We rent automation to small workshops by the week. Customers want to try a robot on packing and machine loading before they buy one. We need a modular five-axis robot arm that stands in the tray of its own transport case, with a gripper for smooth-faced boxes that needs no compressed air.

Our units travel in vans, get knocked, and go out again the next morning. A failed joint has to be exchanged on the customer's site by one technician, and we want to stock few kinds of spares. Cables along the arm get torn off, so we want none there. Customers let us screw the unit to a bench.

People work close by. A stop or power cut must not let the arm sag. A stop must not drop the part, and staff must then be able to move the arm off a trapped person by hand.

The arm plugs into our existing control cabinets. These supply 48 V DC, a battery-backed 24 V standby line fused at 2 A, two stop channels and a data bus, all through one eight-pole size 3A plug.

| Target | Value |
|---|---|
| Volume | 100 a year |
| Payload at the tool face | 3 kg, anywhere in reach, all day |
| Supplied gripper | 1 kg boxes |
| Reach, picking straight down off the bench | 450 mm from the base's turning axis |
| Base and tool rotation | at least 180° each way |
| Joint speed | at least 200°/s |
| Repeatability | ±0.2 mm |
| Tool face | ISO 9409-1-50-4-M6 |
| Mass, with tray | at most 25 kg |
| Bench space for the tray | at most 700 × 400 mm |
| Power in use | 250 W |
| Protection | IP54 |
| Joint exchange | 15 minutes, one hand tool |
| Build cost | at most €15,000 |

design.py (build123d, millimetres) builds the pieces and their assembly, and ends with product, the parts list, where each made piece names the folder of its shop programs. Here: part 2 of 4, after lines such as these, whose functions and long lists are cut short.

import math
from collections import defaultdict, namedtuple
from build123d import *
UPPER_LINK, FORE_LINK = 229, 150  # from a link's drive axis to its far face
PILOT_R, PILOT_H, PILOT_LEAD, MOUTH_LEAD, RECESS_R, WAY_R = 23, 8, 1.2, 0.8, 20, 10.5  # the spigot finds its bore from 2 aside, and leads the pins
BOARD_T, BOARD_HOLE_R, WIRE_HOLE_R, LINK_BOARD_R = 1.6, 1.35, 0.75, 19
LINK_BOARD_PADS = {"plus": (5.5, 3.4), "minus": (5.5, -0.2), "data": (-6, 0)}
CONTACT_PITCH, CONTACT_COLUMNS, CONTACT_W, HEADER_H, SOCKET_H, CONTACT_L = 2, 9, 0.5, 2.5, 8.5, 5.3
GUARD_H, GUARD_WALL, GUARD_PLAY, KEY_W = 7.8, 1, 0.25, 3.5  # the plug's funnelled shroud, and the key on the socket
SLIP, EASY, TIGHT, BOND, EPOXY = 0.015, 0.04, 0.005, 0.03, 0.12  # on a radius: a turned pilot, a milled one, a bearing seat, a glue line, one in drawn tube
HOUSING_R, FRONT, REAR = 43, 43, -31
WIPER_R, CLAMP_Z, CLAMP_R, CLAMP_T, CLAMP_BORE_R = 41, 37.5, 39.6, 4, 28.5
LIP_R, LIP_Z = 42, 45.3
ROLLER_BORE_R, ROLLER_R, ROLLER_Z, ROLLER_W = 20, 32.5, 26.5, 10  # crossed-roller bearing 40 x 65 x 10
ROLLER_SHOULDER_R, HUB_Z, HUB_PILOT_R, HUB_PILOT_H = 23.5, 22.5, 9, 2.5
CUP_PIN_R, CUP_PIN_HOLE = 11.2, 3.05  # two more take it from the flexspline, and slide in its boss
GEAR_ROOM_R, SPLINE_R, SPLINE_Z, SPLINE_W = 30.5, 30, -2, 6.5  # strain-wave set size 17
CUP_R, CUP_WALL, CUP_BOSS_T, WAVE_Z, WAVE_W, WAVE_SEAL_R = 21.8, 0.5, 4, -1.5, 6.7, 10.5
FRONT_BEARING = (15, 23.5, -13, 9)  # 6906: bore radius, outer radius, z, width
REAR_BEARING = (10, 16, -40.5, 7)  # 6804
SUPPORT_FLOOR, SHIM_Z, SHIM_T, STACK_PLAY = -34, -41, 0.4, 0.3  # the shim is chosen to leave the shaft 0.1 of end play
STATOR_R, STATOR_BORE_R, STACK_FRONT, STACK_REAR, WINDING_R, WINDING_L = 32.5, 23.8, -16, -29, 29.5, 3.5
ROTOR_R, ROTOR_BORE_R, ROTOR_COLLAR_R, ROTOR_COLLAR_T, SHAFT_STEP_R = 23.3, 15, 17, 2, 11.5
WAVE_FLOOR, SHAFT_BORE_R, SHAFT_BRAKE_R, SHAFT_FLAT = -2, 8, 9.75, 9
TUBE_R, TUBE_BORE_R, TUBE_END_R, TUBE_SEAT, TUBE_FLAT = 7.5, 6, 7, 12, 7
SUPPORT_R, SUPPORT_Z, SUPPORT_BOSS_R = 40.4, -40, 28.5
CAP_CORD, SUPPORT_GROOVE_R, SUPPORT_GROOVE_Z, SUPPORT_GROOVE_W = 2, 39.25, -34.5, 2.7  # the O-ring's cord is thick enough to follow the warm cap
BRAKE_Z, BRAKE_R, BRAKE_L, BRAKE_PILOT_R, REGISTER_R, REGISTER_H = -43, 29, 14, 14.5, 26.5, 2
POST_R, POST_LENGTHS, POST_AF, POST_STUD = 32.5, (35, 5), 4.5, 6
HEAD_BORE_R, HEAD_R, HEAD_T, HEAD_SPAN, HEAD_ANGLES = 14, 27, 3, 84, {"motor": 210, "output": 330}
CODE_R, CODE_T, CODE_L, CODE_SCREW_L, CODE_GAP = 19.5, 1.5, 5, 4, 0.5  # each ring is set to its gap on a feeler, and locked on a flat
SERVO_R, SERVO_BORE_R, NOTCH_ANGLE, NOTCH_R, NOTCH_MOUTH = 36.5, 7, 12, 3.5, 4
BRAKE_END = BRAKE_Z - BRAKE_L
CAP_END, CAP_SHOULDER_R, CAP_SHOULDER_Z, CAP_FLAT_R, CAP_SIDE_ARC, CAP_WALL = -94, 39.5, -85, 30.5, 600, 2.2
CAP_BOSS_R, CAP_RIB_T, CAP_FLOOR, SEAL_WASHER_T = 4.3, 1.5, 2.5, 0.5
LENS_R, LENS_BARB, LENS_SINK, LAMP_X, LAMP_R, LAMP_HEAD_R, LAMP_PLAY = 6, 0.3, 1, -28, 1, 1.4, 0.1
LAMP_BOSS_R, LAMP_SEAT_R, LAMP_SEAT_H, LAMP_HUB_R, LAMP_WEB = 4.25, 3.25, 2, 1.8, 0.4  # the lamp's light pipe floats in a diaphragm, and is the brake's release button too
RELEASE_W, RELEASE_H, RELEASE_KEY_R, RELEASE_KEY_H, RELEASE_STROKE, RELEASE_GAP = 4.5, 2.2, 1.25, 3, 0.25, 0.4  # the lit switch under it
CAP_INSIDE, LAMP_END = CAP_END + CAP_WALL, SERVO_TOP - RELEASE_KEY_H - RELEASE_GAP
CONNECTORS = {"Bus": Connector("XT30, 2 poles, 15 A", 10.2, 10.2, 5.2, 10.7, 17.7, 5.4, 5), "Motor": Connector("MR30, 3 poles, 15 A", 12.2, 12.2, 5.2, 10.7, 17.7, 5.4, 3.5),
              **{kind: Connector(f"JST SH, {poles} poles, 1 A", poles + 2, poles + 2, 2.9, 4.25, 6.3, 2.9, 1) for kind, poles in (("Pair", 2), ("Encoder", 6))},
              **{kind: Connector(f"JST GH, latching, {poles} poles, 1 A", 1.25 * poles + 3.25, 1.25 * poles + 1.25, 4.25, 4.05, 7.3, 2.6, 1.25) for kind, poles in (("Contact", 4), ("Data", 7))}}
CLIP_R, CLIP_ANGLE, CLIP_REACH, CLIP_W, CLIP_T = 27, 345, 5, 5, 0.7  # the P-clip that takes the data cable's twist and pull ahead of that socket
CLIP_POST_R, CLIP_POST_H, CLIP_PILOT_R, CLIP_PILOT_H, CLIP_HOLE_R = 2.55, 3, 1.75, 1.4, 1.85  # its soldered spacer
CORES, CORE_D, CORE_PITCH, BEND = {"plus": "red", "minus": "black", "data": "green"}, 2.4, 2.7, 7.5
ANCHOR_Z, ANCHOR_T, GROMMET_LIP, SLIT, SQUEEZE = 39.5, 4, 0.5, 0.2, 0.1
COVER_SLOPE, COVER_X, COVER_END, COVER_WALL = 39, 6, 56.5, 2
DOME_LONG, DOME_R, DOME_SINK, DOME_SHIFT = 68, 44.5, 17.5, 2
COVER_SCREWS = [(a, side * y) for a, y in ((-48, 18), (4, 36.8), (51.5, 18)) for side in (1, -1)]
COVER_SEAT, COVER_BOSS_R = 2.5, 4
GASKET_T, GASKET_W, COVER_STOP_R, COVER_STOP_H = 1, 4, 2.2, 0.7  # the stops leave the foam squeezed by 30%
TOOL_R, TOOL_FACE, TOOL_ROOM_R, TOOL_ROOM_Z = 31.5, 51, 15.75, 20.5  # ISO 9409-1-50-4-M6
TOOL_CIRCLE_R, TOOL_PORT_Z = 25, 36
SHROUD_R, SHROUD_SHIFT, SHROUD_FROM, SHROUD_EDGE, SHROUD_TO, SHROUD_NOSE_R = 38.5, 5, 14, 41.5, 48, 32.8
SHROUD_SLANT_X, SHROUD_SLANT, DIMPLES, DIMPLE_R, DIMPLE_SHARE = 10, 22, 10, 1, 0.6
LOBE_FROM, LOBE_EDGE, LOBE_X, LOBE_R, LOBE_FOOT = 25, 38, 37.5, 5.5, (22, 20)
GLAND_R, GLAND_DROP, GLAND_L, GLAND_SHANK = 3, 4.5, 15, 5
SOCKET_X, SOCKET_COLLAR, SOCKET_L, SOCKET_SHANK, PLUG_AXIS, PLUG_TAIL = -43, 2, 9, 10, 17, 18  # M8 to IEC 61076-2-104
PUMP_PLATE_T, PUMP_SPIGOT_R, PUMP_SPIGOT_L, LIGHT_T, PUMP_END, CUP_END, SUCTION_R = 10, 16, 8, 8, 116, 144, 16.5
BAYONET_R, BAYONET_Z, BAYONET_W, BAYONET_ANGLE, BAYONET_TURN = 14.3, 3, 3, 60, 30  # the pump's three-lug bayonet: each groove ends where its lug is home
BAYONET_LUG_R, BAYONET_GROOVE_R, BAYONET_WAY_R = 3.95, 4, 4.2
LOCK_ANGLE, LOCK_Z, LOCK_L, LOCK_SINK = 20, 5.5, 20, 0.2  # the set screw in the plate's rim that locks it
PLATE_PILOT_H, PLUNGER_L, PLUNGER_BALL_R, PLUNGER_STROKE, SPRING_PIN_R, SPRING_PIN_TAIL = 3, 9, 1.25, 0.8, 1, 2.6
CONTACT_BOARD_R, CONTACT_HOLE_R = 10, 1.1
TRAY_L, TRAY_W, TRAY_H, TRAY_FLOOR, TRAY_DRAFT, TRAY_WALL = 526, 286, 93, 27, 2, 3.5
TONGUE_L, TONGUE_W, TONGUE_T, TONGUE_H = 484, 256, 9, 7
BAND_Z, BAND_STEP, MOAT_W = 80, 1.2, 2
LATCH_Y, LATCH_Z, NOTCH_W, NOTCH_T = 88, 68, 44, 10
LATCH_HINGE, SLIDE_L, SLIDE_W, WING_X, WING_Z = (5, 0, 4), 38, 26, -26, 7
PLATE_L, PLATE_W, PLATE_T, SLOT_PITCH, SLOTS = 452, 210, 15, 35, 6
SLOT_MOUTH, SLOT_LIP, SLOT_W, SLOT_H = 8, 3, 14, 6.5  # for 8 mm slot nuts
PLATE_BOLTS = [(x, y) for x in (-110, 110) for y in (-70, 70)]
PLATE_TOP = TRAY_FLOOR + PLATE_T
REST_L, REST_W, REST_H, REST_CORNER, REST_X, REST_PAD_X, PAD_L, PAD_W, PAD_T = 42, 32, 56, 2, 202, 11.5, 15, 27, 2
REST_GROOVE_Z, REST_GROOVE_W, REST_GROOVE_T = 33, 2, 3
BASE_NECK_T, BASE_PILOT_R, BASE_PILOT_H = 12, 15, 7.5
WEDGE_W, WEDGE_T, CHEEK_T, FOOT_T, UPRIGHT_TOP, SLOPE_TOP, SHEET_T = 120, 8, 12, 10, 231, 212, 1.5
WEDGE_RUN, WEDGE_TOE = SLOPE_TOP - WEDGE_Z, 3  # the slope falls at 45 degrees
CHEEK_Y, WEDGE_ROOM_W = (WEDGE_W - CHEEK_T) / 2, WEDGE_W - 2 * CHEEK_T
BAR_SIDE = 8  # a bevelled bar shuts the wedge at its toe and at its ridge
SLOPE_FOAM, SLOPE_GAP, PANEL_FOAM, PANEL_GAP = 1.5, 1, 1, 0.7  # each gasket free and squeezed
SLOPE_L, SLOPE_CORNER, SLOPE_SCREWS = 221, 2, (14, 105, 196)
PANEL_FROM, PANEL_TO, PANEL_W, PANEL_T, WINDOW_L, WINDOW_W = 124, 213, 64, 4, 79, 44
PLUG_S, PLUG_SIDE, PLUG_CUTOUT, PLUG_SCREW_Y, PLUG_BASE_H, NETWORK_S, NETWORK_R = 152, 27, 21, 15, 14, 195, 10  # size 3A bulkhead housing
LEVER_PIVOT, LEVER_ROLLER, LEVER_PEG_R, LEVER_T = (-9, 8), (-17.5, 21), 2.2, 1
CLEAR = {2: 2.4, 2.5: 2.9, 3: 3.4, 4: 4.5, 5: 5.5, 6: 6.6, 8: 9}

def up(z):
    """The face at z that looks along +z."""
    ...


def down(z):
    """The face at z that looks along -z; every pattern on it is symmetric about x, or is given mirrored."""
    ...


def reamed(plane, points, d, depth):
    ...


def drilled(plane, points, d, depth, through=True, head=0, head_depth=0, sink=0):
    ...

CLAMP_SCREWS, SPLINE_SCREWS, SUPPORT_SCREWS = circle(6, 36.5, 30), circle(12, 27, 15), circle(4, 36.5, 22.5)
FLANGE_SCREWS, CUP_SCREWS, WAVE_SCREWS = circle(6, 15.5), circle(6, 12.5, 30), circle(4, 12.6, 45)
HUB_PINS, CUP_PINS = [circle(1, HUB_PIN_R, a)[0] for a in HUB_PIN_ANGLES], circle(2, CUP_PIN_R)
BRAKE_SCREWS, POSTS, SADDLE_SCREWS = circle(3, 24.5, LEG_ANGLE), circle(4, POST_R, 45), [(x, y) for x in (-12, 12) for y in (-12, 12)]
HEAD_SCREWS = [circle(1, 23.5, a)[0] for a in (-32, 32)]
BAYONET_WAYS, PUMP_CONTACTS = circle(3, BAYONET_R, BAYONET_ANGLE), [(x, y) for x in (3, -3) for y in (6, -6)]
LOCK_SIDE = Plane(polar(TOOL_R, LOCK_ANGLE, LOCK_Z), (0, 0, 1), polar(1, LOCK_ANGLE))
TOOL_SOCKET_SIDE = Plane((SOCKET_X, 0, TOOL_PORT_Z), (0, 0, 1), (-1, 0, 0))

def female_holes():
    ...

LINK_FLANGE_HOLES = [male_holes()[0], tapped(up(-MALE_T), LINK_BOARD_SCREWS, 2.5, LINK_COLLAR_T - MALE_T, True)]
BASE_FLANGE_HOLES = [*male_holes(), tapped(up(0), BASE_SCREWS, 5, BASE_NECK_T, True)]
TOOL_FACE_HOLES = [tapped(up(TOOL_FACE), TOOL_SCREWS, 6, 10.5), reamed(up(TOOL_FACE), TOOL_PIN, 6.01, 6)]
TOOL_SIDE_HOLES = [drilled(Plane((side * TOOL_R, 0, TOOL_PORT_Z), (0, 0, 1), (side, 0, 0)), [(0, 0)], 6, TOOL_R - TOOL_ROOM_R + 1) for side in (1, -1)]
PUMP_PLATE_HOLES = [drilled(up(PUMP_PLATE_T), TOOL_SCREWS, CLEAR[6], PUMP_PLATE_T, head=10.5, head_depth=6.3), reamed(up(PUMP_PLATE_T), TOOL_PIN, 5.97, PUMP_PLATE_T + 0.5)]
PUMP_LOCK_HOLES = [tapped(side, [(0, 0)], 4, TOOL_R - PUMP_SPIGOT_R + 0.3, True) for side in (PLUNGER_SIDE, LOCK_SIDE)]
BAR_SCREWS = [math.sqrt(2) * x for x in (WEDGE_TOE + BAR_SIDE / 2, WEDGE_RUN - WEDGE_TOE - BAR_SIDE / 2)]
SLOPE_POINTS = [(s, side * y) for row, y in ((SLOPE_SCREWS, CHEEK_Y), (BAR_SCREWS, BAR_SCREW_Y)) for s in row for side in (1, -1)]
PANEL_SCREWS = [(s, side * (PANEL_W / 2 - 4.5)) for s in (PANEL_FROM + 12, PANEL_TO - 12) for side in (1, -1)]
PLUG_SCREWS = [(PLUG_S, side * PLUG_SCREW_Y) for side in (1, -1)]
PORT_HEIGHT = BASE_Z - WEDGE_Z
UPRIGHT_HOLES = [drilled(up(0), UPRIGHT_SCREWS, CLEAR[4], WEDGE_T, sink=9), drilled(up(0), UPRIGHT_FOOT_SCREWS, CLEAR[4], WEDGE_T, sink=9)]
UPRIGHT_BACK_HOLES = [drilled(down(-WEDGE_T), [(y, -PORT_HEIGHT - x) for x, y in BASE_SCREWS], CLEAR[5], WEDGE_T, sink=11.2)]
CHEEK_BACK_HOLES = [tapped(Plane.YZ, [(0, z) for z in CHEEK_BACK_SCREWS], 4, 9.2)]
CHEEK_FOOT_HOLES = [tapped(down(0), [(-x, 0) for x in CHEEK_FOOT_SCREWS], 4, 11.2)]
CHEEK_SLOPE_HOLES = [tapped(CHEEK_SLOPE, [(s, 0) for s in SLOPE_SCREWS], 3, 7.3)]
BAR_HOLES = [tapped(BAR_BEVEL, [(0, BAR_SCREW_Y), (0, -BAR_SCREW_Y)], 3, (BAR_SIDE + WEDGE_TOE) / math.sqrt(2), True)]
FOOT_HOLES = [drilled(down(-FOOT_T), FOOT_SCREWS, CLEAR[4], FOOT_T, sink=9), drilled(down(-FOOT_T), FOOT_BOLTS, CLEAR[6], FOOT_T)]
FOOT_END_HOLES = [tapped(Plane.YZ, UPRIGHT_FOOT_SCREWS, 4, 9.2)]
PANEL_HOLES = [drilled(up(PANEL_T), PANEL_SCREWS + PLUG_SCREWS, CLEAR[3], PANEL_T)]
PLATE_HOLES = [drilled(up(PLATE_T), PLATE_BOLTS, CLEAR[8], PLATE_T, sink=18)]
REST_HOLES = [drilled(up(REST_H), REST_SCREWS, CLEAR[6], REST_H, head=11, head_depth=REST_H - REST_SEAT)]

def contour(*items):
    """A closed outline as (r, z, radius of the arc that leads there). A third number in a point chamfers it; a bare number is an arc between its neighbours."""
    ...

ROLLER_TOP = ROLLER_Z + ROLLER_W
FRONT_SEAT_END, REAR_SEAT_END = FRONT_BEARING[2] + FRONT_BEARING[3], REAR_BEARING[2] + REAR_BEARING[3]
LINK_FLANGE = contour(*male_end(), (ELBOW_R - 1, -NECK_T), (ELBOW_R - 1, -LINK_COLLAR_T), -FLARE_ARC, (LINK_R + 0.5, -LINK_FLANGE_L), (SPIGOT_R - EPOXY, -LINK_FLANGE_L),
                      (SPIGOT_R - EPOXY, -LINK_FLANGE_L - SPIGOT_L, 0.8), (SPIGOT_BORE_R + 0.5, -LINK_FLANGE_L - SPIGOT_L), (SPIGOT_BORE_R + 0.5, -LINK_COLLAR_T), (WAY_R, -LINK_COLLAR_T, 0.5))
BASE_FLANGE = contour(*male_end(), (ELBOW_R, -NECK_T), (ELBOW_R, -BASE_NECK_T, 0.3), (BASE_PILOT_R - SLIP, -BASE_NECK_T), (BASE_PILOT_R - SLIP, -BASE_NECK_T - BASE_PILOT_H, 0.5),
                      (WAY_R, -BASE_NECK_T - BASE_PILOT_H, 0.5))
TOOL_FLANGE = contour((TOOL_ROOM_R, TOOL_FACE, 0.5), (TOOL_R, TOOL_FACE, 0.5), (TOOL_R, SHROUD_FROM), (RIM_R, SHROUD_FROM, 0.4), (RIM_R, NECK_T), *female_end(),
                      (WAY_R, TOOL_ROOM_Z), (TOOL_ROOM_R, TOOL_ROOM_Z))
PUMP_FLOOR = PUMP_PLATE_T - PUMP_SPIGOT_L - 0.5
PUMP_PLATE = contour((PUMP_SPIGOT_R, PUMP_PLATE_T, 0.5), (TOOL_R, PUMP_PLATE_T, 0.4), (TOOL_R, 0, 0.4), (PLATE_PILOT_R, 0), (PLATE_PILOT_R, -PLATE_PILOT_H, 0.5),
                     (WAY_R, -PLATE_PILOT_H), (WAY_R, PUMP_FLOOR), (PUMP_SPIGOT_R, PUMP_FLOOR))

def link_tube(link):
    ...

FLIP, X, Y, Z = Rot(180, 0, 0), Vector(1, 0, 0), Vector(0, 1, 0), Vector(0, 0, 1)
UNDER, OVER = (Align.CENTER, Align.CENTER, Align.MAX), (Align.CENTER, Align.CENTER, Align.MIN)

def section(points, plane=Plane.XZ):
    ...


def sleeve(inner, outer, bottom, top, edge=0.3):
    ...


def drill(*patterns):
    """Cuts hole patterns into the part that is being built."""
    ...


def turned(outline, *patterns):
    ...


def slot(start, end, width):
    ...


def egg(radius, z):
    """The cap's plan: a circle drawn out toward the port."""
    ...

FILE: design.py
def dome(wall):
    """The elbow cover's outside, or with a wall the room under it."""
    with BuildPart() as body:
        with BuildSketch(up(-DOME_SINK)), Locations((DOME_SHIFT, 0)):
            Ellipse(DOME_LONG - wall, DOME_R - wall)
            split(bisect_by=Plane.ZX)
        revolve(axis=Axis((0, 0, -DOME_SINK), (1, 0, 0)), revolution_arc=180)
        split(bisect_by=Plane.XY)
        split(bisect_by=Plane((COVER_END - wall, 0, 0), z_dir=(1, 0, 0.1)), keep=Keep.BOTTOM)
    return body.part


def cover_room():
    with BuildPart() as room:
        add(dome(COVER_WALL))
        with Locations(*COVER_SCREWS):  # screw bosses
            Cone(COVER_BOSS_R, COVER_BOSS_R + 0.5, DOME_R - DOME_SINK, align=OVER, mode=Mode.SUBTRACT)
    return room.part


def make_elbow_cover():
    with BuildPart() as cover:
        add(dome(0))
        add(cover_room(), mode=Mode.SUBTRACT)
        with Locations(up(COVER_SEAT)), Locations(*COVER_SCREWS):  # screw wells
            Cone(2.45, 2.9, DOME_R - DOME_SINK, align=OVER, mode=Mode.SUBTRACT)
        with Locations(*COVER_SCREWS):
            Cylinder(COVER_STOP_R, COVER_STOP_H, align=UNDER)
        drill(drilled(up(COVER_SEAT), COVER_SCREWS, CLEAR[2.5], COVER_SEAT + COVER_STOP_H))
    return cover.part


def cover_rim(inset):
    """The cover's outline on the elbow, drawn in by so much."""
    share = math.sqrt(1 - (DOME_SINK / DOME_R) ** 2)
    with BuildSketch() as rim:
        with Locations((DOME_SHIFT, 0)):
            Ellipse(DOME_LONG * share - inset, DOME_R * share - inset)
        split(bisect_by=Plane.YZ.offset(COVER_END - inset), keep=Keep.BOTTOM)
    return rim.sketch


def make_elbow_gasket():
    with BuildPart() as gasket:
        with BuildSketch():
            add(cover_rim(0) - cover_rim(GASKET_W))
            with Locations(*COVER_SCREWS):
                Circle(COVER_BOSS_R + 0.5)
                Circle(COVER_STOP_R + 0.1, mode=Mode.SUBTRACT)
            add(cover_rim(0.3), mode=Mode.INTERSECT)
        extrude(amount=GASKET_T)
    return gasket.part


def make_upper_tube():
    return turned(link_tube(UPPER_LINK))


def make_forearm_tube():
    return turned(link_tube(FORE_LINK))


def make_link_flange():
    return turned(LINK_FLANGE, *LINK_FLANGE_HOLES)


# ---------------------------------------------------------------- tool, made pieces
def make_tool_flange():
    return turned(TOOL_FLANGE, *female_holes(), *TOOL_FACE_HOLES, *TOOL_SIDE_HOLES)


def lobe_plan(x):
    """The lobe for the pump's lead, with its crown at x."""
    with BuildSketch() as plan:
        Polygon((LOBE_FOOT[0], -LOBE_FOOT[1]), (x + 0.6 * LOBE_R, -0.8 * LOBE_R), (x + 0.6 * LOBE_R, 0.8 * LOBE_R), LOBE_FOOT, align=None)
        with Locations((x, 0)):
            Circle(LOBE_R)
    return plan.sketch


def make_tool_shroud():
    with BuildPart() as shroud:
        with BuildSketch(up(SHROUD_FROM)), Locations((-SHROUD_SHIFT, 0)):
            Circle(SHROUD_R)
        extrude(amount=SHROUD_EDGE - SHROUD_FROM)
        with BuildSketch(up(SHROUD_EDGE)), Locations((-SHROUD_SHIFT, 0)):  # bevelled nose
            Circle(SHROUD_R)
        with BuildSketch(up(SHROUD_TO)):
            Circle(SHROUD_NOSE_R)
        loft(ruled=True)
        split(bisect_by=Plane((SHROUD_SLANT_X, 0, SHROUD_FROM), z_dir=Z.rotate(Axis.Y, -SHROUD_SLANT)))  # the back is cut away under the lobe
        with BuildPart() as lobe:
            extrude(up(LOBE_FROM) * lobe_plan(LOBE_X), amount=SHROUD_TO - LOBE_FROM)
            revolve(section(contour((TOOL_R, SHROUD_EDGE + 2.5), (LOBE_X + LOBE_R + 1, LOBE_EDGE), (LOBE_X + LOBE_R + 1, SHROUD_TO), (0, SHROUD_TO), (0, SHROUD_EDGE + 2.5))), Axis.Z, mode=Mode.SUBTRACT)
        with Locations((-SHROUD_SHIFT * (1 - DIMPLE_SHARE), 0, SHROUD_EDGE + DIMPLE_SHARE * (SHROUD_TO - SHROUD_EDGE))):  # dimples round the nose
            with PolarLocations(SHROUD_R - DIMPLE_SHARE * (SHROUD_R - SHROUD_NOSE_R) + 0.5, DIMPLES - 1, 360 / DIMPLES, 360 - 360 / DIMPLES):
                Sphere(DIMPLE_R, mode=Mode.SUBTRACT)
        with Locations((TOOL_R - 1, 0, LOBE_FROM + GLAND_SHANK)):  # room for the lead to turn
            Box(LOBE_X - TOOL_R + 3, 5, TOOL_PORT_Z + 1.5 - LOBE_FROM - GLAND_SHANK, align=(Align.MIN, Align.CENTER, Align.MIN), mode=Mode.SUBTRACT)
        drill(drilled(up(SHROUD_TO), [(0, 0)], 2 * TOOL_R + 0.3, SHROUD_TO - SHROUD_FROM), drilled(down(LOBE_FROM), [(LOBE_X, 0)], 2 * GLAND_R + 0.1, GLAND_SHANK + 1),
              drilled(TOOL_SOCKET_SIDE, [(0, 0)], 7, -SOCKET_X - TOOL_R + 1, head=10))
    return shroud.part


def bayonet_grooves():
    """Each runs from a lug's way in to its stop."""
    with BuildLine() as run:
        CenterArc((0, 0), BAYONET_R, BAYONET_ANGLE, BAYONET_TURN)
    with BuildSketch() as grooves, PolarLocations(0, len(BAYONET_WAYS)):
        SlotArc(run.edge(), 2 * BAYONET_GROOVE_R)
    return grooves.sketch


def make_pump_plate():
    with BuildPart() as plate:
        revolve(section(PUMP_PLATE), Axis.Z)
        extrude(up(BAYONET_Z) * bayonet_grooves(), amount=BAYONET_W, dir=Z, mode=Mode.SUBTRACT)
        drill(drilled(up(PUMP_PLATE_T), BAYONET_WAYS, 2 * BAYONET_WAY_R, PUMP_PLATE_T - BAYONET_Z), *PUMP_PLATE_HOLES, *PUMP_LOCK_HOLES)
    return plate.part


def make_contact_board():
    """It sits on the tails of the spring pins, and carries the socket for the pump's lead."""
    with BuildPart() as board:
        with BuildSketch():
            Circle(CONTACT_BOARD_R)
            with Locations(*PUMP_CONTACTS):
                Circle(CONTACT_HOLE_R, mode=Mode.SUBTRACT)
        extrude(amount=BOARD_T)
    return board.part


# ---------------------------------------------------------------- base, made pieces
def make_base_flange():
    return turned(BASE_FLANGE, *BASE_FLANGE_HOLES)


def make_upright():
    """Drawn lying down: y runs up from the top of the foot, and z = 0 is the face toward the drive."""
    with BuildPart() as upright:
        with BuildSketch(), Locations((0, -FOOT_T)):
            Rectangle(WEDGE_W, UPRIGHT_TOP - PLATE_TOP, align=(Align.CENTER, Align.MIN))
        extrude(amount=-WEDGE_T)
        drill(drilled(up(0), [(0, PORT_HEIGHT)], 2 * BASE_PILOT_R, WEDGE_T, sink=2 * BASE_PILOT_R + 1), *UPRIGHT_HOLES, *UPRIGHT_BACK_HOLES)
    return upright.part


CHEEK = [(0, 0), (0, WEDGE_RUN - WEDGE_TOE), (-WEDGE_TOE, WEDGE_RUN - WEDGE_TOE), (WEDGE_TOE - WEDGE_RUN, WEDGE_TOE), (WEDGE_TOE - WEDGE_RUN, 0)]


def make_cheek():
    with BuildPart() as cheek:
        with BuildSketch(Plane.XZ):
            Polygon(*CHEEK, align=None)
        extrude(amount=CHEEK_T / 2, both=True)
        drill(*CHEEK_BACK_HOLES, *CHEEK_FOOT_HOLES, *CHEEK_SLOPE_HOLES)
    return cheek.part


def make_foot():
    with BuildPart() as foot:
        Box(WEDGE_RUN - WEDGE_TOE, WEDGE_W, FOOT_T, align=(Align.MAX, Align.CENTER, Align.MAX))
        drill(*FOOT_HOLES, *FOOT_END_HOLES)
    return foot.part


BAR_H = BAR_SIDE + WEDGE_TOE
BAR = [(0, 0), (BAR_SIDE, 0), (BAR_SIDE + BAR_H / 2, BAR_H / 2), (BAR_SIDE, BAR_H), (0, WEDGE_TOE)]


def make_wedge_bar():
    with BuildPart() as bar:
        with BuildSketch():
            Polygon(*BAR, align=None)
        extrude(amount=WEDGE_ROOM_W / 2 - 0.1, both=True)
        drill(*BAR_HOLES)
    return bar.part


def make_slope_cover():
    """x runs down the slope."""
    with BuildPart() as cover:
        with BuildSketch():
            with Locations((0.5, 0)):
                RectangleRounded(SLOPE_L, WEDGE_W, SLOPE_CORNER, align=(Align.MIN, Align.CENTER))
            with Locations(((PANEL_FROM + PANEL_TO) / 2, 0)):
                RectangleRounded(WINDOW_L, WINDOW_W, 4, mode=Mode.SUBTRACT)
            with Locations(*SLOPE_POINTS, *PANEL_SCREWS):
                Circle(CLEAR[3] / 2, mode=Mode.SUBTRACT)
        extrude(amount=SHEET_T)
    return cover.part


def make_slope_gasket():
    with BuildPart() as gasket:
        with BuildSketch():
            with Locations((SLOPE_L / 2 + 1, 0)):
                RectangleRounded(SLOPE_L - 1, WEDGE_W - 1, 2)
            with Locations((sum(BAR_SCREWS) / 2, 0)):
                RectangleRounded(BAR_SCREWS[1] - BAR_SCREWS[0] - BAR_H, WEDGE_ROOM_W, 2, mode=Mode.SUBTRACT)
            with Locations(*SLOPE_POINTS):
                Circle(CLEAR[3] / 2, mode=Mode.SUBTRACT)
        extrude(amount=SLOPE_FOAM)
    return gasket.part


def make_panel_gasket():
    with BuildPart() as gasket:
        with BuildSketch():
            with Locations(((PANEL_FROM + PANEL_TO) / 2, 0)):
                RectangleRounded(PANEL_TO - PANEL_FROM - 1, PANEL_W - 1, 4)
                RectangleRounded(WINDOW_L, WINDOW_W, 4, mode=Mode.SUBTRACT)
            with Locations(*PANEL_SCREWS):
                Circle(CLEAR[3] / 2, mode=Mode.SUBTRACT)
        extrude(amount=PANEL_FOAM)
    return gasket.part

def make_connector_panel():
    with BuildPart() as panel:
        with BuildSketch():
            with Locations((PANEL_FROM, 0)):
                RectangleRounded(PANEL_TO - PANEL_FROM, PANEL_W, 4, align=(Align.MIN, Align.CENTER))
            with Locations((PLUG_S, 0)):
                RectangleRounded(PLUG_CUTOUT, PLUG_CUTOUT, 2, mode=Mode.SUBTRACT)
            with Locations((NETWORK_S, 0)):
                Circle(NETWORK_R + 0.2, mode=Mode.SUBTRACT)
        extrude(amount=PANEL_T)
        drill(*PANEL_HOLES)
    return panel.part


SLOT_YS = [(k - (SLOTS - 1) / 2) * SLOT_PITCH for k in range(SLOTS)]


def plate_profile():
    with BuildSketch() as profile:
        Rectangle(PLATE_W, PLATE_T, align=(Align.CENTER, Align.MIN))
        with Locations(*[(y, PLATE_T - SLOT_LIP - SLOT_H / 2) for y in SLOT_YS]):
            RectangleRounded(SLOT_W, SLOT_H, 0.5, mode=Mode.SUBTRACT)
            Rectangle(SLOT_MOUTH, PLATE_T, align=(Align.CENTER, Align.MIN), mode=Mode.SUBTRACT)
        with Locations(*[(k * SLOT_PITCH, PLATE_T / 2) for k in (-1, 0, 1)]):  # chambers
            RectangleRounded(SLOT_PITCH - SLOT_W - 8, PLATE_T - 7, 2, mode=Mode.SUBTRACT)
    return profile.sketch


def make_slotted_plate():
    with BuildPart() as plate:
        extrude(Plane.YZ * plate_profile(), amount=PLATE_L / 2, both=True)
        drill(*PLATE_HOLES)
    return plate.part


def make_rest_block():
    with BuildPart() as block:
        with BuildSketch():
            RectangleRounded(REST_L, REST_W, REST_CORNER)
        extrude(amount=REST_H)
        with Locations((REST_L / 2, 0, REST_GROOVE_Z)):  # groove across the inner side
            Box(2 * REST_GROOVE_T, REST_W, REST_GROOVE_W, align=OVER, mode=Mode.SUBTRACT)
        drill(*REST_HOLES)
    return block.part


def make_rest_pad():
    with BuildPart() as pad:
        with BuildSketch():
            RectangleRounded(PAD_L, PAD_W, 1)
        extrude(amount=PAD_T)
    return pad.part


# ---------------------------------------------------------------- bought pieces of the drive
def make_stator():
    front, rear = STACK_FRONT + WINDING_L, STACK_REAR - WINDING_L
    return turned(contour((STATOR_BORE_R + 0.5, front, 1), (WINDING_R, front, 1), (WINDING_R, STACK_FRONT), (STATOR_R - BOND, STACK_FRONT, 0.3), (STATOR_R - BOND, STACK_REAR, 0.3),
                          (WINDING_R, STACK_REAR), (WINDING_R, rear, 1), (STATOR_BORE_R + 0.5, rear, 1), (STATOR_BORE_R, STACK_REAR), (STATOR_BORE_R, STACK_FRONT)))


def make_rotor():
    return turned(sleeve(ROTOR_BORE_R + BOND, ROTOR_R, STACK_REAR, STACK_FRONT))


def make_circular_spline():
    return turned(sleeve(CUP_R + 0.2, SPLINE_R - SLIP, SPLINE_Z, SPLINE_Z + SPLINE_W), drilled(up(SPLINE_Z + SPLINE_W), SPLINE_SCREWS, CLEAR[3], SPLINE_W))


def make_flexspline():
    inner, floor, boss = CUP_R - CUP_WALL, HUB_Z - 1, HUB_Z - CUP_BOSS_T
    return turned(contour((HUB_PILOT_R, HUB_Z, 0.3), (17.5, HUB_Z), (17.5, floor), (CUP_R, floor, 1), (CUP_R, SPLINE_Z), (inner, SPLINE_Z), (inner, floor - CUP_WALL, 0.7),
                          (17.5, floor - CUP_WALL), (17.5, boss), (HUB_PILOT_R, boss)), drilled(up(HUB_Z), CUP_SCREWS, CLEAR[5], CUP_BOSS_T),
                  reamed(up(HUB_Z), CUP_PINS, CUP_PIN_HOLE, CUP_BOSS_T))


def make_wave_generator():
    top, outer, pilot = WAVE_Z + WAVE_W, CUP_R - CUP_WALL - 0.1, FRONT_BEARING[0] + 2 * TIGHT
    return turned(contour((WAVE_SEAL_R, top, 0.3), (16.5, top), (16.5, top - 1), (19.5, top - 1), (19.5, top), (outer, top, 0.3), (outer, WAVE_Z, 0.3), (17, WAVE_Z), (17, FRONT_SEAT_END),
                          (pilot, FRONT_SEAT_END, 0.3), (pilot, WAVE_FLOOR), (SHAFT_BORE_R, WAVE_FLOOR), (SHAFT_BORE_R, top - 3), (WAVE_SEAL_R, top - 3)),
                  drilled(up(top), WAVE_SCREWS, 2.7, top - WAVE_FLOOR))


def make_tube_seal():
    top = WAVE_Z + WAVE_W
    seat, lip = WAVE_SEAL_R + SQUEEZE, TUBE_R - 0.15
    return turned(contour((seat, top), (seat, top - 3, 0.3), (TUBE_R + 0.8, top - 3), (lip, top - 1), (lip, top - 0.3), (TUBE_R + 1, top - 0.3), (TUBE_R + 1.8, top - 2), (WAVE_SEAL_R - 1, top)))


def make_wiper_ring():
    """Its heel stands on the floor of the housing's recess, which sets the lip's preload."""
    seat, lip = WIPER_R + SQUEEZE, LIP_Z + 0.3
    return turned(contour((WIPER_R - 1, lip), (LIP_R, lip), (LIP_R + 0.4, FRONT), (seat, FRONT), (seat, CLAMP_Z, 0.3), (WIPER_R - 1, CLAMP_Z)))


def make_roller_ring(outer):
    """The crossed rollers lie undrawn in the square race"""
    mid, z = (ROLLER_BORE_R + ROLLER_R) / 2, ROLLER_Z + ROLLER_W / 2
    seat, way = (ROLLER_R, 1) if outer else (ROLLER_BORE_R, -1)
    edge = mid + way * 0.1
    return turned(contour((seat, ROLLER_TOP, 0.3), (seat, ROLLER_Z, 0.3), (edge + way, ROLLER_Z), (edge, ROLLER_Z + 1), (edge, z - 2.5), (edge + 2.5 * way, z), (edge, z + 2.5),
                          (edge, ROLLER_TOP - 1), (edge + way, ROLLER_TOP)))


def make_ball_ring(bearing, outer):
    """Balls and seals are drawn as one with the outer ring"""
    bore, outside, _, width = bearing
    land = bore + (outside - bore) * 0.32 + (0.05 if outer else 0)
    race = [(land, width / 2 + 1.2), (land - 0.6, width / 2 + 0.6), (land - 0.6, width / 2 - 0.6), (land, width / 2 - 1.2)]
    if not outer:
        return turned(contour((bore, width, 0.3), (land, width), *race, (land, 0), (bore, 0, 0.3)))
    rim = outside - (outside - bore) * 0.32
    return turned(contour((land, 0.3), (rim, 0.3), (rim, 0), (outside, 0, 0.3), (outside, width, 0.3), (rim, width), (rim, width - 0.3), (land, width - 0.3), *race))


BRAKE_DISC_Z, BRAKE_DISC_T, BRAKE_DISC_R, BRAKE_HUB_R = BRAKE_Z - 3, 1.6, 21.5, 12


def make_bearing_shim():
    return turned(sleeve(REAR_BEARING[1] - 1.75, REAR_BEARING[1] - 0.05, SHIM_Z, SHIM_Z + SHIM_T, 0))


def make_brake_body():
    room, register = BRAKE_HUB_R + 0.5, BRAKE_END + REGISTER_H
    return turned(contour((room, BRAKE_Z + 1.5), (BRAKE_PILOT_R - SLIP, BRAKE_Z + 1.5, 0.3), (BRAKE_PILOT_R - SLIP, BRAKE_Z), (BRAKE_R, BRAKE_Z, 0.3), (BRAKE_R, register, 0.3),
                          (REGISTER_R - SLIP, register), (REGISTER_R - SLIP, BRAKE_END, 0.3), (room, BRAKE_END), (room, BRAKE_DISC_Z - BRAKE_DISC_T - 0.1),
                          (BRAKE_DISC_R + 0.5, BRAKE_DISC_Z - BRAKE_DISC_T - 0.1), (BRAKE_DISC_R + 0.5, BRAKE_DISC_Z + 0.1), (room, BRAKE_DISC_Z + 0.1)),
                  drilled(up(BRAKE_Z), BRAKE_SCREWS, 2.7, BRAKE_L))


def make_brake_disc():
    with BuildPart() as disc:
        with Locations(up(BRAKE_DISC_Z)):
            Cylinder(BRAKE_DISC_R, BRAKE_DISC_T, align=UNDER)
        with Locations(up(BRAKE_Z - 1)):
            Cylinder(BRAKE_HUB_R, 9, align=UNDER)
        with BuildSketch(up(BRAKE_Z)):
            Circle(SHAFT_BRAKE_R + 0.05)
            Rectangle(2 * SHAFT_FLAT + 0.15, 2 * BRAKE_HUB_R, mode=Mode.INTERSECT)
        extrude(amount=-BRAKE_L, mode=Mode.SUBTRACT)
    return disc.part


def code_screw(flat):
    """Where a code ring's set screw ends, flush with the hub."""
    return Plane((flat + CODE_SCREW_L, 0, (CODE_T + CODE_L) / 2), (0, 0, 1), (1, 0, 0))


def make_code_ring(bore, flat):
    """A magnetic ring on a hub with a set screw."""
    hub = flat + CODE_SCREW_L
    return turned(contour((bore, CODE_L, 0.3), (hub, CODE_L), (hub, CODE_T), (CODE_R, CODE_T), (CODE_R, 0), (bore, 0, 0.3)), drilled(code_screw(flat), [(0, 0)], 2.5, CODE_SCREW_L))


def make_read_head():
    with BuildPart() as head:
        revolve(section(sleeve(HEAD_BORE_R, HEAD_R, 0, HEAD_T, 0), Plane.XZ.rotated((0, 0, -HEAD_SPAN / 2))), Axis.Z, HEAD_SPAN)
        drill(drilled(up(HEAD_T), HEAD_SCREWS, 2.2, HEAD_T))
    return head.part


def post_depth(length):
    return min(6, length - 1.5)


def make_standoff(length):
    with BuildPart() as post:
        with BuildSketch():
            RegularPolygon(POST_AF / 2, 6, major_radius=False)
        extrude(amount=length)
        Cylinder(1.25, POST_STUD, align=UNDER)
        drill(drilled(up(length), [(0, 0)], 2.5, post_depth(length)))
    return post.part


def make_light_pipe():
    """Its head slides in the cap's wall and lies flush, so that only a pen or key pushes it in; its barb lies behind the diaphragm."""
    behind = CAP_INSIDE + LAMP_SEAT_H
    return turned(contour((0, LAMP_END), (LAMP_R, LAMP_END, 0.3), (LAMP_R, behind + 1), (LAMP_HEAD_R, behind), (LAMP_R, behind), (LAMP_R, CAP_INSIDE),
                          (LAMP_HEAD_R, CAP_INSIDE), (LAMP_HEAD_R, CAP_END), (0, CAP_END)))


def make_lamp_grommet():
    """Its web seals the cap, and brings the light pipe back until the hub lies on the wall."""
    bore, seat, rim, top = LAMP_R - SQUEEZE, LAMP_SEAT_R + SQUEEZE, LAMP_SEAT_R - LAMP_WEB, CAP_INSIDE + LAMP_SEAT_H
    return turned(contour((bore, top), (LAMP_HUB_R, top), (LAMP_HUB_R, CAP_INSIDE + LAMP_WEB), (rim, CAP_INSIDE + LAMP_WEB), (rim, top), (seat, top), (seat, CAP_INSIDE, 0.3), (bore, CAP_INSIDE)))


def make_release_switch():
    with BuildPart() as switch:
        Box(RELEASE_W, RELEASE_W, RELEASE_H, align=OVER)
        drill(drilled(up(RELEASE_H), [(0, 0)], 2 * (RELEASE_KEY_R + SLIP), RELEASE_H / 2 + RELEASE_STROKE))
    return switch.part


def make_release_key():
    return turned(contour((0, RELEASE_KEY_H), (RELEASE_KEY_R, RELEASE_KEY_H, 0.2), (RELEASE_KEY_R, RELEASE_H / 2), (0, RELEASE_H / 2)))


def make_clip_post():
    return turned(contour((1.25, CLIP_POST_H), (CLIP_POST_R, CLIP_POST_H, 0.2), (CLIP_POST_R, 0), (CLIP_PILOT_R, 0), (CLIP_PILOT_R, -CLIP_PILOT_H, 0.2), (1.25, -CLIP_PILOT_H)))


CLIP_EYE_R = CORE_D / 2 - SQUEEZE + CLIP_T


def make_cable_clip():
    """Its two tabs are drawn shut, as the screw holds them; the eye is then 0.2 smaller than the cable."""
    with BuildPart() as clip:
        with BuildSketch(Plane.XZ):
            with Locations((-CLIP_REACH, 0)):
                Rectangle(CLIP_REACH + CLIP_POST_R + 0.5, 2 * CLIP_T, align=Align.MIN)
            with Locations((-CLIP_REACH, CLIP_EYE_R)):
                Circle(CLIP_EYE_R)
                Circle(CLIP_EYE_R - CLIP_T, mode=Mode.SUBTRACT)
        extrude(amount=CLIP_W / 2, both=True)
        drill(drilled(up(2 * CLIP_T), [(0, 0)], 2.7, 2 * CLIP_T))
    return clip.part


def make_sealing_washer():
    return turned(sleeve(1.3, 2.5, 0, SEAL_WASHER_T, 0))


def make_grommet(outline, lanes, d=CORE_D - 2 * SQUEEZE):
    """Slit from each hole to its rim, so that it is clipped round the finished harness, which it grips."""
    with BuildPart() as grommet:
        revolve(section(outline), Axis.Z)
        box = grommet.part.bounding_box()
        with BuildSketch(up(box.min.Z)):
            for x, y in lanes:
                with Locations((x, y)):
                    Circle(d / 2)
                    Rectangle(box.max.X, SLIT, math.degrees(math.atan2(y, x)), align=(Align.MIN, Align.CENTER))
        extrude(amount=box.size.Z, mode=Mode.SUBTRACT)
    return grommet.part


def make_tube_grommet():
    return make_grommet(contour((0, ANCHOR_T), (WAY_R + SQUEEZE, ANCHOR_T), (WAY_R + SQUEEZE, 0, 0.5), (0, 0)), LINK_BOARD_PADS.values())


def board_bush(hole):
    lip, seat, under = hole + 0.6, hole + SQUEEZE, -BOARD_T - GROMMET_LIP
    return contour((0, GROMMET_LIP), (lip, GROMMET_LIP), (lip, 0), (seat, 0), (seat, -BOARD_T), (lip, -BOARD_T), (lip, under, 0.3), (0, under))


def make_board_grommet():
    """The harness turns freely in it."""
    return make_grommet(board_bush(SERVO_BORE_R), [(0, 0)], 2 * TUBE_BORE_R)


def make_notch_grommet():
    return make_grommet(board_bush(NOTCH_R), [(side * CORE_PITCH / 2, 0) for side in (1, -1)])


def make_base_grommet():
    end, seat = -BASE_NECK_T - BASE_PILOT_H, WAY_R + SQUEEZE
    return make_grommet(contour((0, end + 5), (seat, end + 5, 0.8), (seat, end), (WAY_R + 2, end), (WAY_R + 2, end - 1), (0, end - 1)), LINK_BOARD_PADS.values())


def make_slot_grommet(way, top):
    """Slit, so that it goes in after the plugs have passed."""
    start, end, width = way
    with BuildPart() as grommet:
        with BuildSketch(up(SUPPORT_Z)):
            add(slot(start, end, width + 2 * SQUEEZE))
            add(slot(start, end, width - 1.4), mode=Mode.SUBTRACT)
            add(slot(end, 2 * Vector(end) - Vector(start), SLIT), mode=Mode.SUBTRACT)
        extrude(amount=top - SUPPORT_Z)
    return grommet.part


def make_pilot_o_ring():
    with BuildPart() as ring:
        Torus(PILOT_R - 0.75, 0.75)
    return ring.part


def make_cap_o_ring():
    with BuildPart() as ring:
        path = egg(SUPPORT_GROOVE_R + 0.75, 0).wire()
        with BuildSketch(Plane(path @ 0, z_dir=path % 0)):
            Circle(CAP_CORD / 2)
        sweep(path=path)
    return ring.part


def contact_places():
    return GridLocations(CONTACT_PITCH, CONTACT_PITCH, 2, CONTACT_COLUMNS)


def socket_plan(play=0):
    """The socket's body with its key."""
    with BuildSketch() as plan:
        Rectangle(2 * (CONTACT_PITCH + play), CONTACT_COLUMNS * CONTACT_PITCH + 2 * play)
        Rectangle(CONTACT_PITCH + GUARD_WALL + play, KEY_W + 2 * play, align=(Align.MIN, Align.CENTER))
    return plan.sketch


def make_module_plug():
    """It stands on the side that is dead when the coupling is open; its shroud is as high as the pins, and guides the socket onto them."""
    rim = 2 * (GUARD_PLAY + GUARD_WALL)
    with BuildPart() as plug:
        Box(2 * CONTACT_PITCH + rim, CONTACT_COLUMNS * CONTACT_PITCH + rim, GUARD_H, align=OVER)
        extrude(up(HEADER_H) * socket_plan(GUARD_PLAY).rotate(Axis.Z, 180), amount=GUARD_H, mode=Mode.SUBTRACT)
        with BuildSketch(up(GUARD_H)):
            Rectangle(2 * CONTACT_PITCH + rim - 0.6, CONTACT_COLUMNS * CONTACT_PITCH + rim - 0.6)
        extrude(amount=-1.2, taper=35, mode=Mode.SUBTRACT)
        with contact_places():
            Box(CONTACT_W, CONTACT_W, HEADER_H + CONTACT_L, align=OVER)
    return plug.part


def make_module_socket():
    """It stands on the live side, and its springs grip the pins."""
    with BuildPart() as socket:
        extrude(socket_plan(), amount=SOCKET_H)
        with Locations(up(SOCKET_H)), contact_places():
            Box(CONTACT_W - 0.02, CONTACT_W - 0.02, CONTACT_L + 0.5, align=UNDER, mode=Mode.SUBTRACT)
    return socket.part


def keyed(length, width, inset=0):
    """A connector's plan: two bevelled corners let it mate one way only."""
    with BuildSketch() as plan:
        Rectangle(length - 2 * inset, width - 2 * inset)
        chamfer(plan.vertices().group_by(Axis.X)[0], width / 4 - inset / 2)
    return plan.sketch


def make_header(kind):
    """The half with the pins, which lie undrawn in its shroud"""
    size = CONNECTORS[kind]
    with BuildPart() as header:
        extrude(keyed(size.length, size.width), amount=size.header)
        extrude(up(size.header) * keyed(size.plug, size.width, 0.5), amount=-size.nose, mode=Mode.SUBTRACT)
    return header.part


def make_plug(kind):
    """The latch of a GH plug is left undrawn"""
    size = CONNECTORS[kind]
    with BuildPart() as plug:
        extrude(up(size.header) * keyed(size.plug, size.width), amount=size.mated - size.header)
        extrude(up(size.header) * keyed(size.plug, size.width, 0.5 - SLIP), amount=0.2 - size.nose)
    return plug.part


# ---------------------------------------------------------------- bought pieces of tool and base
PUMP_Z = TOOL_FACE + PUMP_PLATE_T
CONVERTER_L, CUP_THREAD = 12, 9.7  # G1/8


def make_pump():
    top = PUMP_Z + LIGHT_T
    with BuildPart() as pump:
        revolve(section(contour((0, PUMP_END), (TOOL_R - 5.5, PUMP_END), 5, (TOOL_R - 0.5, PUMP_END - 5), (TOOL_R - 0.5, top), (TOOL_R - 4, top), (TOOL_R - 4, PUMP_Z), (PUMP_SPIGOT_R - 0.03, PUMP_Z),
                                (PUMP_SPIGOT_R - 0.03, PUMP_Z - PUMP_SPIGOT_L, 0.4), (0, PUMP_Z - PUMP_SPIGOT_L))), Axis.Z)
        drill(drilled(up(PUMP_END), [(0, 0)], CUP_THREAD, 9), drilled(up(PUMP_END), [(0, 0)], 4, 20))
        with Locations(up(TOOL_FACE + BAYONET_Z)), PolarLocations(BAYONET_R, len(BAYONET_WAYS), BAYONET_ANGLE + BAYONET_TURN):  # bayonet lugs with a lead-in
            add(turned(contour((0, BAYONET_W), (BAYONET_LUG_R, BAYONET_W, 0.3), (BAYONET_LUG_R, 0.2, 0.3), (0, 0.2))))
        drill(drilled(Plane(Pos(0, 0, TOOL_FACE) * Location(LOCK_SIDE)), [(0, 0)], 4.1, LOCK_SINK + LOCK_L))  # the locking screw stands 4.7 deep in it, and bears on its floor
        with Locations(up(TOOL_FACE + BAYONET_Z + BAYONET_W / 2)), Locations((0, PLUNGER_STROKE - PLUNGER_BALL_R - PUMP_SPIGOT_R - 0.1)):  # its detent
            Sphere(PLUNGER_BALL_R + 0.02, mode=Mode.SUBTRACT)
    return pump.part


def make_plunger():
    with BuildPart() as plunger:
        revolve(section(contour((0, PLUNGER_L), (2, PLUNGER_L, 0.4), (2, 0, 0.4), (0, 0))), Axis.Z)
        with Locations((0, 0, PLUNGER_BALL_R - PLUNGER_STROKE)):
            Sphere(PLUNGER_BALL_R)
        with BuildSketch(up(PLUNGER_L)):
            RegularPolygon(1, 6, major_radius=False)
        extrude(amount=-2, mode=Mode.SUBTRACT)
    return plunger.part


def make_contact_block():
    return turned(contour((0, PUMP_FLOOR), (WAY_R - BOND, PUMP_FLOOR, 0.3), (WAY_R - BOND, -PLATE_PILOT_H, 0.3), (0, -PLATE_PILOT_H)),
                  drilled(up(PUMP_FLOOR), PUMP_CONTACTS, 2 * SPRING_PIN_R - 0.02, PUMP_FLOOR + PLATE_PILOT_H))


def make_contact_pin():
    """Its sprung tip, drawn pushed in, meets a pad in the pump's spigot as the bayonet closes."""
    tip, tail = PUMP_PLATE_T - PUMP_SPIGOT_L, -PLATE_PILOT_H - SPRING_PIN_TAIL
    return turned(contour((0, tip), (0.6, tip, 0.2), (0.6, PUMP_FLOOR), (SPRING_PIN_R, PUMP_FLOOR), (SPRING_PIN_R, tail), (0, tail)))


def make_pump_light():
    return turned(sleeve(TOOL_R - 4, TOOL_R - 0.2, PUMP_Z, PUMP_Z + LIGHT_T, 0))


def make_suction_cup():
    r, z = SUCTION_R, CUP_END
    return turned(contour((r - 1, z), (r, z - 0.6), (r - 0.6, z - 2), (10, z - 6), (r, z - 9.5), (r, z - 11), (9, z - 16.5), (5.5, z - 18), (5.5, PUMP_END + 4), (7, PUMP_END + 4), (7, PUMP_END),
                          (CUP_THREAD / 2, PUMP_END), (CUP_THREAD / 2, PUMP_END - 7), (2, PUMP_END - 7), (2, z - 16), (8, z - 15), (r - 2, z - 10.2), (8, z - 6)))


def make_tool_converter():
    """Bonded in all round, it shuts the arm off from the tool."""
    return turned(contour((0, TOOL_ROOM_Z + CONVERTER_L), (TOOL_ROOM_R - 0.1, TOOL_ROOM_Z + CONVERTER_L, 0.3), (TOOL_ROOM_R - 0.1, TOOL_ROOM_Z, 0.3), (0, TOOL_ROOM_Z)))


def make_sensor_socket():
    mouth = SOCKET_COLLAR + SOCKET_L
    return turned(contour((0, mouth - 6), (2.6, mouth - 6), (2.6, mouth), (4, mouth, 0.4), (4, SOCKET_COLLAR), (4.8, SOCKET_COLLAR, 0.3), (4.8, 0), (3.45, 0), (3.45, -SOCKET_SHANK, 0.3),
                          (0, -SOCKET_SHANK)))


def make_angled_plug():
    """Its coupling nut is drawn as one with it"""
    mouth = SOCKET_COLLAR + SOCKET_L
    with BuildPart() as plug:
        with Locations((-2, 0, PLUG_AXIS)):
            Box(20, 11, 11)
        fillet(plug.edges().filter_by(Axis.X), 2)
        revolve(section(contour((0, mouth + 1), (5, mouth + 1), (5, mouth - 6, 0.4), (4, mouth - 6), (4, mouth), (2.55, mouth), (2.55, mouth - 5.5, 0.3), (0, mouth - 5.5))), Axis.Z)
        with Locations(Plane((-12, 0, PLUG_AXIS), z_dir=(-1, 0, 0))):
            Cone(4, 2.5, PLUG_TAIL - 12, align=OVER)
    return plug.part


def make_lead_gland():
    """An elbow gland: its shank stands along +z, and its nut points along +y."""
    with BuildPart() as gland:
        revolve(section(contour((0, GLAND_SHANK), (GLAND_R, GLAND_SHANK, 0.3), (GLAND_R, 0), (GLAND_R + 0.8, 0), (GLAND_R + 0.8, -2 * GLAND_DROP, 1), (0, -2 * GLAND_DROP))), Axis.Z)
        with Locations(Plane((0, 0, -GLAND_DROP), X, Y)):
            Cylinder(GLAND_R, GLAND_L, align=OVER)
        with BuildSketch(Plane((0, GLAND_L - 1, -GLAND_DROP), X, Y)):
            RegularPolygon(3.5, 6, major_radius=False)
        extrude(amount=-6)
    return gland.part


def make_power_socket():
    with BuildPart() as socket:
        with BuildSketch():
            RectangleRounded(PLUG_SIDE + 1, 2 * PLUG_SCREW_Y + 10, 4)
        extrude(amount=3)
        with BuildSketch():
            RectangleRounded(PLUG_SIDE - 1, PLUG_SIDE - 1, 3)
        extrude(amount=PLUG_BASE_H)
        with BuildSketch():
            RectangleRounded(PLUG_CUTOUT - 0.6, PLUG_CUTOUT - 0.6, 2)
        extrude(amount=PLUG_BASE_H + 8)
        with BuildSketch():
            RectangleRounded(PLUG_CUTOUT - 0.6, PLUG_CUTOUT - 0.6, 2)
        extrude(amount=-8)
        with Locations(Plane.XZ), Locations(LEVER_PIVOT):  # pegs for the lever
            Cylinder(LEVER_PEG_R, PLUG_SIDE + 4 * LEVER_T)
        drill(drilled(up(PLUG_BASE_H), [(0, y) for _, y in PLUG_SCREWS], CLEAR[3], PLUG_BASE_H, head=6.4, head_depth=PLUG_BASE_H - 3))
    return socket.part


def make_socket_lever():
    """A bright stirrup: two arms on the socket's pegs, and between them the thumb piece and the catch."""
    inside = PLUG_SIDE / 2 + 0.1
    with BuildPart() as lever:
        with BuildSketch(Plane.XZ):
            add(slot(LEVER_PIVOT, LEVER_ROLLER, 3 * LEVER_PEG_R))
            with Locations(LEVER_PIVOT):
                Circle(LEVER_PEG_R + SLIP, mode=Mode.SUBTRACT)
        extrude(amount=inside + LEVER_T, both=True)
        Box(2 * PLUG_SIDE, 2 * inside, 2 * PLUG_SIDE, mode=Mode.SUBTRACT)
        with BuildSketch(Plane.XZ):
            Polygon((-14.5, 6.5), (-14.5, 22), (-13.8, 22), (-14.5, 24), (-16.5, 24), (-18, 12), (-27, 11), (-27, 8), (-22, 5), align=None)
        extrude(amount=11, both=True)
        with Locations(Plane.XZ), Locations(LEVER_ROLLER):
            Cylinder(LEVER_PEG_R, PLUG_SIDE + 4 * LEVER_T)
    return lever.part


HOOD_H, GLAND_H = 36, 22


def make_power_plug():
    with BuildPart() as plug:
        for z, side, corner in ((0, PLUG_SIDE, 3), (HOOD_H - 11, PLUG_SIDE, 4), (HOOD_H - 8, PLUG_SIDE - 4, 8)):
            with BuildSketch(up(z)):
                RectangleRounded(side, side, corner)
        loft(ruled=True)
        Cylinder(11, HOOD_H, align=OVER)  # neck
        with Locations((-PLUG_SIDE / 2, 0, 7)):  # lug under the lever
            Box(1.6, 16, 2)
        with BuildSketch(up(HOOD_H + 3)):  # cable gland
            RegularPolygon(11, 6, major_radius=False)
        extrude(amount=11)
        revolve(section(contour((0, HOOD_H), (9.5, HOOD_H), (9.5, HOOD_H + GLAND_H - 5), (7, HOOD_H + GLAND_H), (0, HOOD_H + GLAND_H))), Axis.Z)
        with BuildSketch():
            RectangleRounded(PLUG_CUTOUT - 0.6, PLUG_CUTOUT - 0.6, 2)
        extrude(amount=8.5, mode=Mode.SUBTRACT)
    return plug.part


def make_network_socket():
    return turned(contour((0, 13), (11, 13, 1.5), (11, 4), (13, 4, 0.5), (13, 0), (NETWORK_R, 0), (NETWORK_R, -13), (0, -13)))


def make_nut(size, across, height):
    with BuildPart() as nut:
        with BuildSketch():
            RegularPolygon(across / 2, 6, major_radius=False, rotation=30)
            Circle(size / 2, mode=Mode.SUBTRACT)
        extrude(amount=height)
    return nut.part


def make_slot_nut():
    with BuildPart() as nut:
        Box(18, SLOT_W - 1, 4.5, align=UNDER)
        Box(18, SLOT_MOUTH - 0.4, 2, align=OVER)
        drill(drilled(up(2), [(0, 0)], 6, 6.5))
    return nut.part


def tray_block(length, width, top, bottom, corner, taper, edge):
    with BuildPart() as block:
        with BuildSketch(up(top)):
            RectangleRounded(length, width, corner)
        extrude(amount=bottom - top, taper=taper)
        fillet(block.faces().sort_by(Axis.Z)[0].edges(), edge)
    return block.part


def make_tray():
    with BuildPart() as tray:
        add(tray_block(TRAY_L, TRAY_W, TRAY_H, BAND_Z, 16, TRAY_DRAFT, BAND_STEP / 2))  # rim band
        fillet(tray.faces().sort_by(Axis.Z)[-1].edges(), 3)
        add(tray_block(TRAY_L - 2 * BAND_STEP, TRAY_W - 2 * BAND_STEP, TRAY_H - 4, 0, 16 - BAND_STEP, TRAY_DRAFT, 10))
        with BuildSketch(up(TRAY_H)):  # groove round the tongue's foot
            RectangleRounded(TONGUE_L + 2 * MOAT_W, TONGUE_W + 2 * MOAT_W, 12 + MOAT_W)
            RectangleRounded(TONGUE_L, TONGUE_W, 12, mode=Mode.SUBTRACT)
        extrude(amount=-MOAT_W, mode=Mode.SUBTRACT)
        with BuildSketch(up(TRAY_H)):  # tongue for the hood
            RectangleRounded(TONGUE_L, TONGUE_W, 12)
        extrude(amount=TONGUE_H)
        add(tray_block(TONGUE_L - 2 * TONGUE_T, TONGUE_W - 2 * TONGUE_T, TRAY_H + TONGUE_H, TRAY_FLOOR, 5, TRAY_DRAFT, 2), mode=Mode.SUBTRACT)
        fillet(tray.faces().sort_by(Axis.Z)[-1].edges(), 2)
        with BuildSketch(up(TRAY_FLOOR + 6)), GridLocations(TRAY_L, 2 * LATCH_Y, 2, 2):  # latch recesses
            RectangleRounded(2 * NOTCH_T, NOTCH_W, 3)
        extrude(amount=TRAY_H, mode=Mode.SUBTRACT)
        with BuildSketch(up(TRAY_WALL)):  # hollow of the double floor, with bosses for the inserts
            RectangleRounded(TRAY_L - 30, TRAY_W - 30, 12)
            with Locations(*PLATE_BOLTS):
                Circle(14, mode=Mode.SUBTRACT)
        extrude(amount=TRAY_FLOOR - 2 * TRAY_WALL, mode=Mode.SUBTRACT)
        drill(drilled(up(TRAY_FLOOR), PLATE_BOLTS, 8, TRAY_FLOOR))  # the inserts run through: the plate takes 10 of each, and a bench's four M8 screws 15 from below
    return tray.part


def make_latch():
    with BuildPart() as latch:
        with BuildSketch():
            RectangleRounded(46, NOTCH_W - 8, 3)
        extrude(amount=2)
        with Locations(LATCH_HINGE), GridLocations(1, SLIDE_W + 3, 1, 2):  # hinge ears
            Box(8, 3, 5)
    return latch.part


def make_latch_slide():
    """It swings about y, and ends in the hook."""
    with BuildPart() as slide:
        with BuildSketch(Plane.XZ):
            Circle(1.9)
            Polygon((0, -1), (0, 1), (-SLIDE_L, 1), (-SLIDE_L, -2), (4 - SLIDE_L, -7), (5.5 - SLIDE_L, -6), (2 - SLIDE_L, -1), align=None)
        extrude(amount=SLIDE_W / 2, both=True)
        with Locations((WING_X, 0)):
            Cylinder(8, WING_Z, align=OVER)
    return slide.part


def make_latch_wing():
    with BuildPart() as wing:
        with BuildSketch():
            Polygon((0, -7), (0, 7), (14, 15), (28, 15), (28, -15), (14, -15), align=None)
            with Locations((20, 0)):
                SlotOverall(20, 7, rotation=90, mode=Mode.SUBTRACT)
        extrude(amount=2)
    return wing.part


# ---------------------------------------------------------------- screws and pins
# Every screw goes in with a medium thread locker. Those that carry a joint's torque are class 12.9, on degreased faces: the six M4 of the output flange
# at 4.5 Nm, which with its two dowels hold 170 Nm, the six M5 of the flexspline at 9 Nm, which with its two dowels hold 135 Nm,
# and the twelve M3 of the circular spline at 2 Nm, which hold 135 Nm
CAP_HEADS = {2: (3.8, 1.5), 2.5: (4.5, 2), 3: (5.5, 2.5), 4: (7, 3), 5: (8.5, 4), 6: (10, 5)}  # head, key


def make_screw(standard, size, length):
    tip = [(size / 2, -length, 0.12 * size), (0, -length)]
    if standard == "ISO4762":
        (head, key), top = CAP_HEADS[size], size
        outline = [(0, top), (head / 2, top, 0.1 * size), (head / 2, 0), (size / 2, 0), *tip]
    elif standard == "ISO7380":
        head, key, top = 1.9 * size, 2 * size / 3, 0.55 * size
        outline = [(0, top), (0.45 * size, top), size, (head / 2, 0.25), (head / 2, 0), (size / 2, 0), *tip]
    elif standard == "ISO10642":
        key, top = 0.625 * size, 0
        outline = [(0, 0), (1.12 * size, 0), (size / 2, -0.62 * size), *tip]
    else:
        key, top = size / 2, 0
        outline = [(0, 0), (size / 2, 0), *tip]
    with BuildPart() as screw:
        revolve(section(contour(*outline)), Axis.Z)
        with BuildSketch(up(top)):
            RegularPolygon(key / 2, 6, major_radius=False)
        extrude(amount=-(0.55 if standard == "ISO4762" else 0.4) * size, mode=Mode.SUBTRACT)
    return screw.part


def make_pin(d, length):
    return turned(contour((0, length), (d / 2, length, 0.1 * d), (d / 2, 0, 0.1 * d), (0, 0)))


# ---------------------------------------------------------------- where each copy stands, and when it goes on
LINKS = ("frame", "shoulder", "upper arm", "forearm", "wrist", "tool")
JOINTS = ("base", "shoulder", "elbow", "wrist", "tool roll")
places, bodies, joins, cables, order = defaultdict(list), defaultdict(list, frame=[]), [], [], []


def point(frame, *xyz):
    return [round(v, 3) for v in (frame * Pos(*xyz)).position]


def way(frame, direction):
    return [round(v, 5) for v in ((frame * Pos(direction)).position - frame.position).normalized()]


def put(piece, body, *ats):
    """Places copies of a piece on a body and gives their names."""
    names = [f"{piece}-{len(places[piece]) + k + 1}" for k in range(len(ats))]
    places[piece] += ats
    bodies[body] += names
    return names


def step(names, frame, direction=Z, travel=40):
    return {"put": names, "from": way(frame, direction), "travel": travel}


def fit(steps, piece, body, frame, direction=Z, travel=40, join=None):
    """Places one copy, which comes from that direction of its own frame; join is (copy, kind)."""
    name, = put(piece, body, frame)
    steps.append(step([name], frame, direction, travel))
    if join:
        joins.append([name, *join])
    return name


def fit_all(steps, piece, body, frame, points, travel=30):
    names = put(piece, body, *[frame * Pos(*p) for p in points])
    steps.append(step(names, frame, Z, travel))
    return names


def group(name, steps):
    order.append({"group": name, "steps": steps})
    return ["@" + name]


def moved(names, frame, *moves):
    """A step of several straight moves in that frame, from the place outward."""
    return {"put": names, "path": [point(Location((0, 0, 0), frame.orientation), *move) for move in moves]}


def cable(d, colour, *stations):
    """Each station is body, frame, point, direction."""
    through = [[body, point(frame, *p), way(frame, Vector(v))] for body, frame, p, v in stations]
    cables.append({"d": d, "finish": f"{colour} rubber", "through": through[:1] + [b for a, b in zip(through, through[1:]) if math.dist(a[1], b[1]) > 0.2]})

def bent(body, frame, radius, *corners):
    """The stations of straight runs from corner to corner, with each corner bent to that radius."""
    corners = [Vector(corner) for corner in corners]
    runs = [(end - start).normalized() for start, end in zip(corners, corners[1:])]
    stations = [(corners[0], runs[0])]
    for corner, come, go in zip(corners[1:], runs, runs[1:]):
        half = math.radians(come.get_angle(go)) / 2
        crown = [(corner + (go - come).normalized() * radius * (1 / math.cos(half) - 1), come + go)] if half > math.pi / 6 else []
        stations += [(corner - come * radius * math.tan(half), come), *crown, (corner + go * radius * math.tan(half), go)]
    return [(body, frame, *station) for station in (*stations, (corners[-1], runs[-1]))]
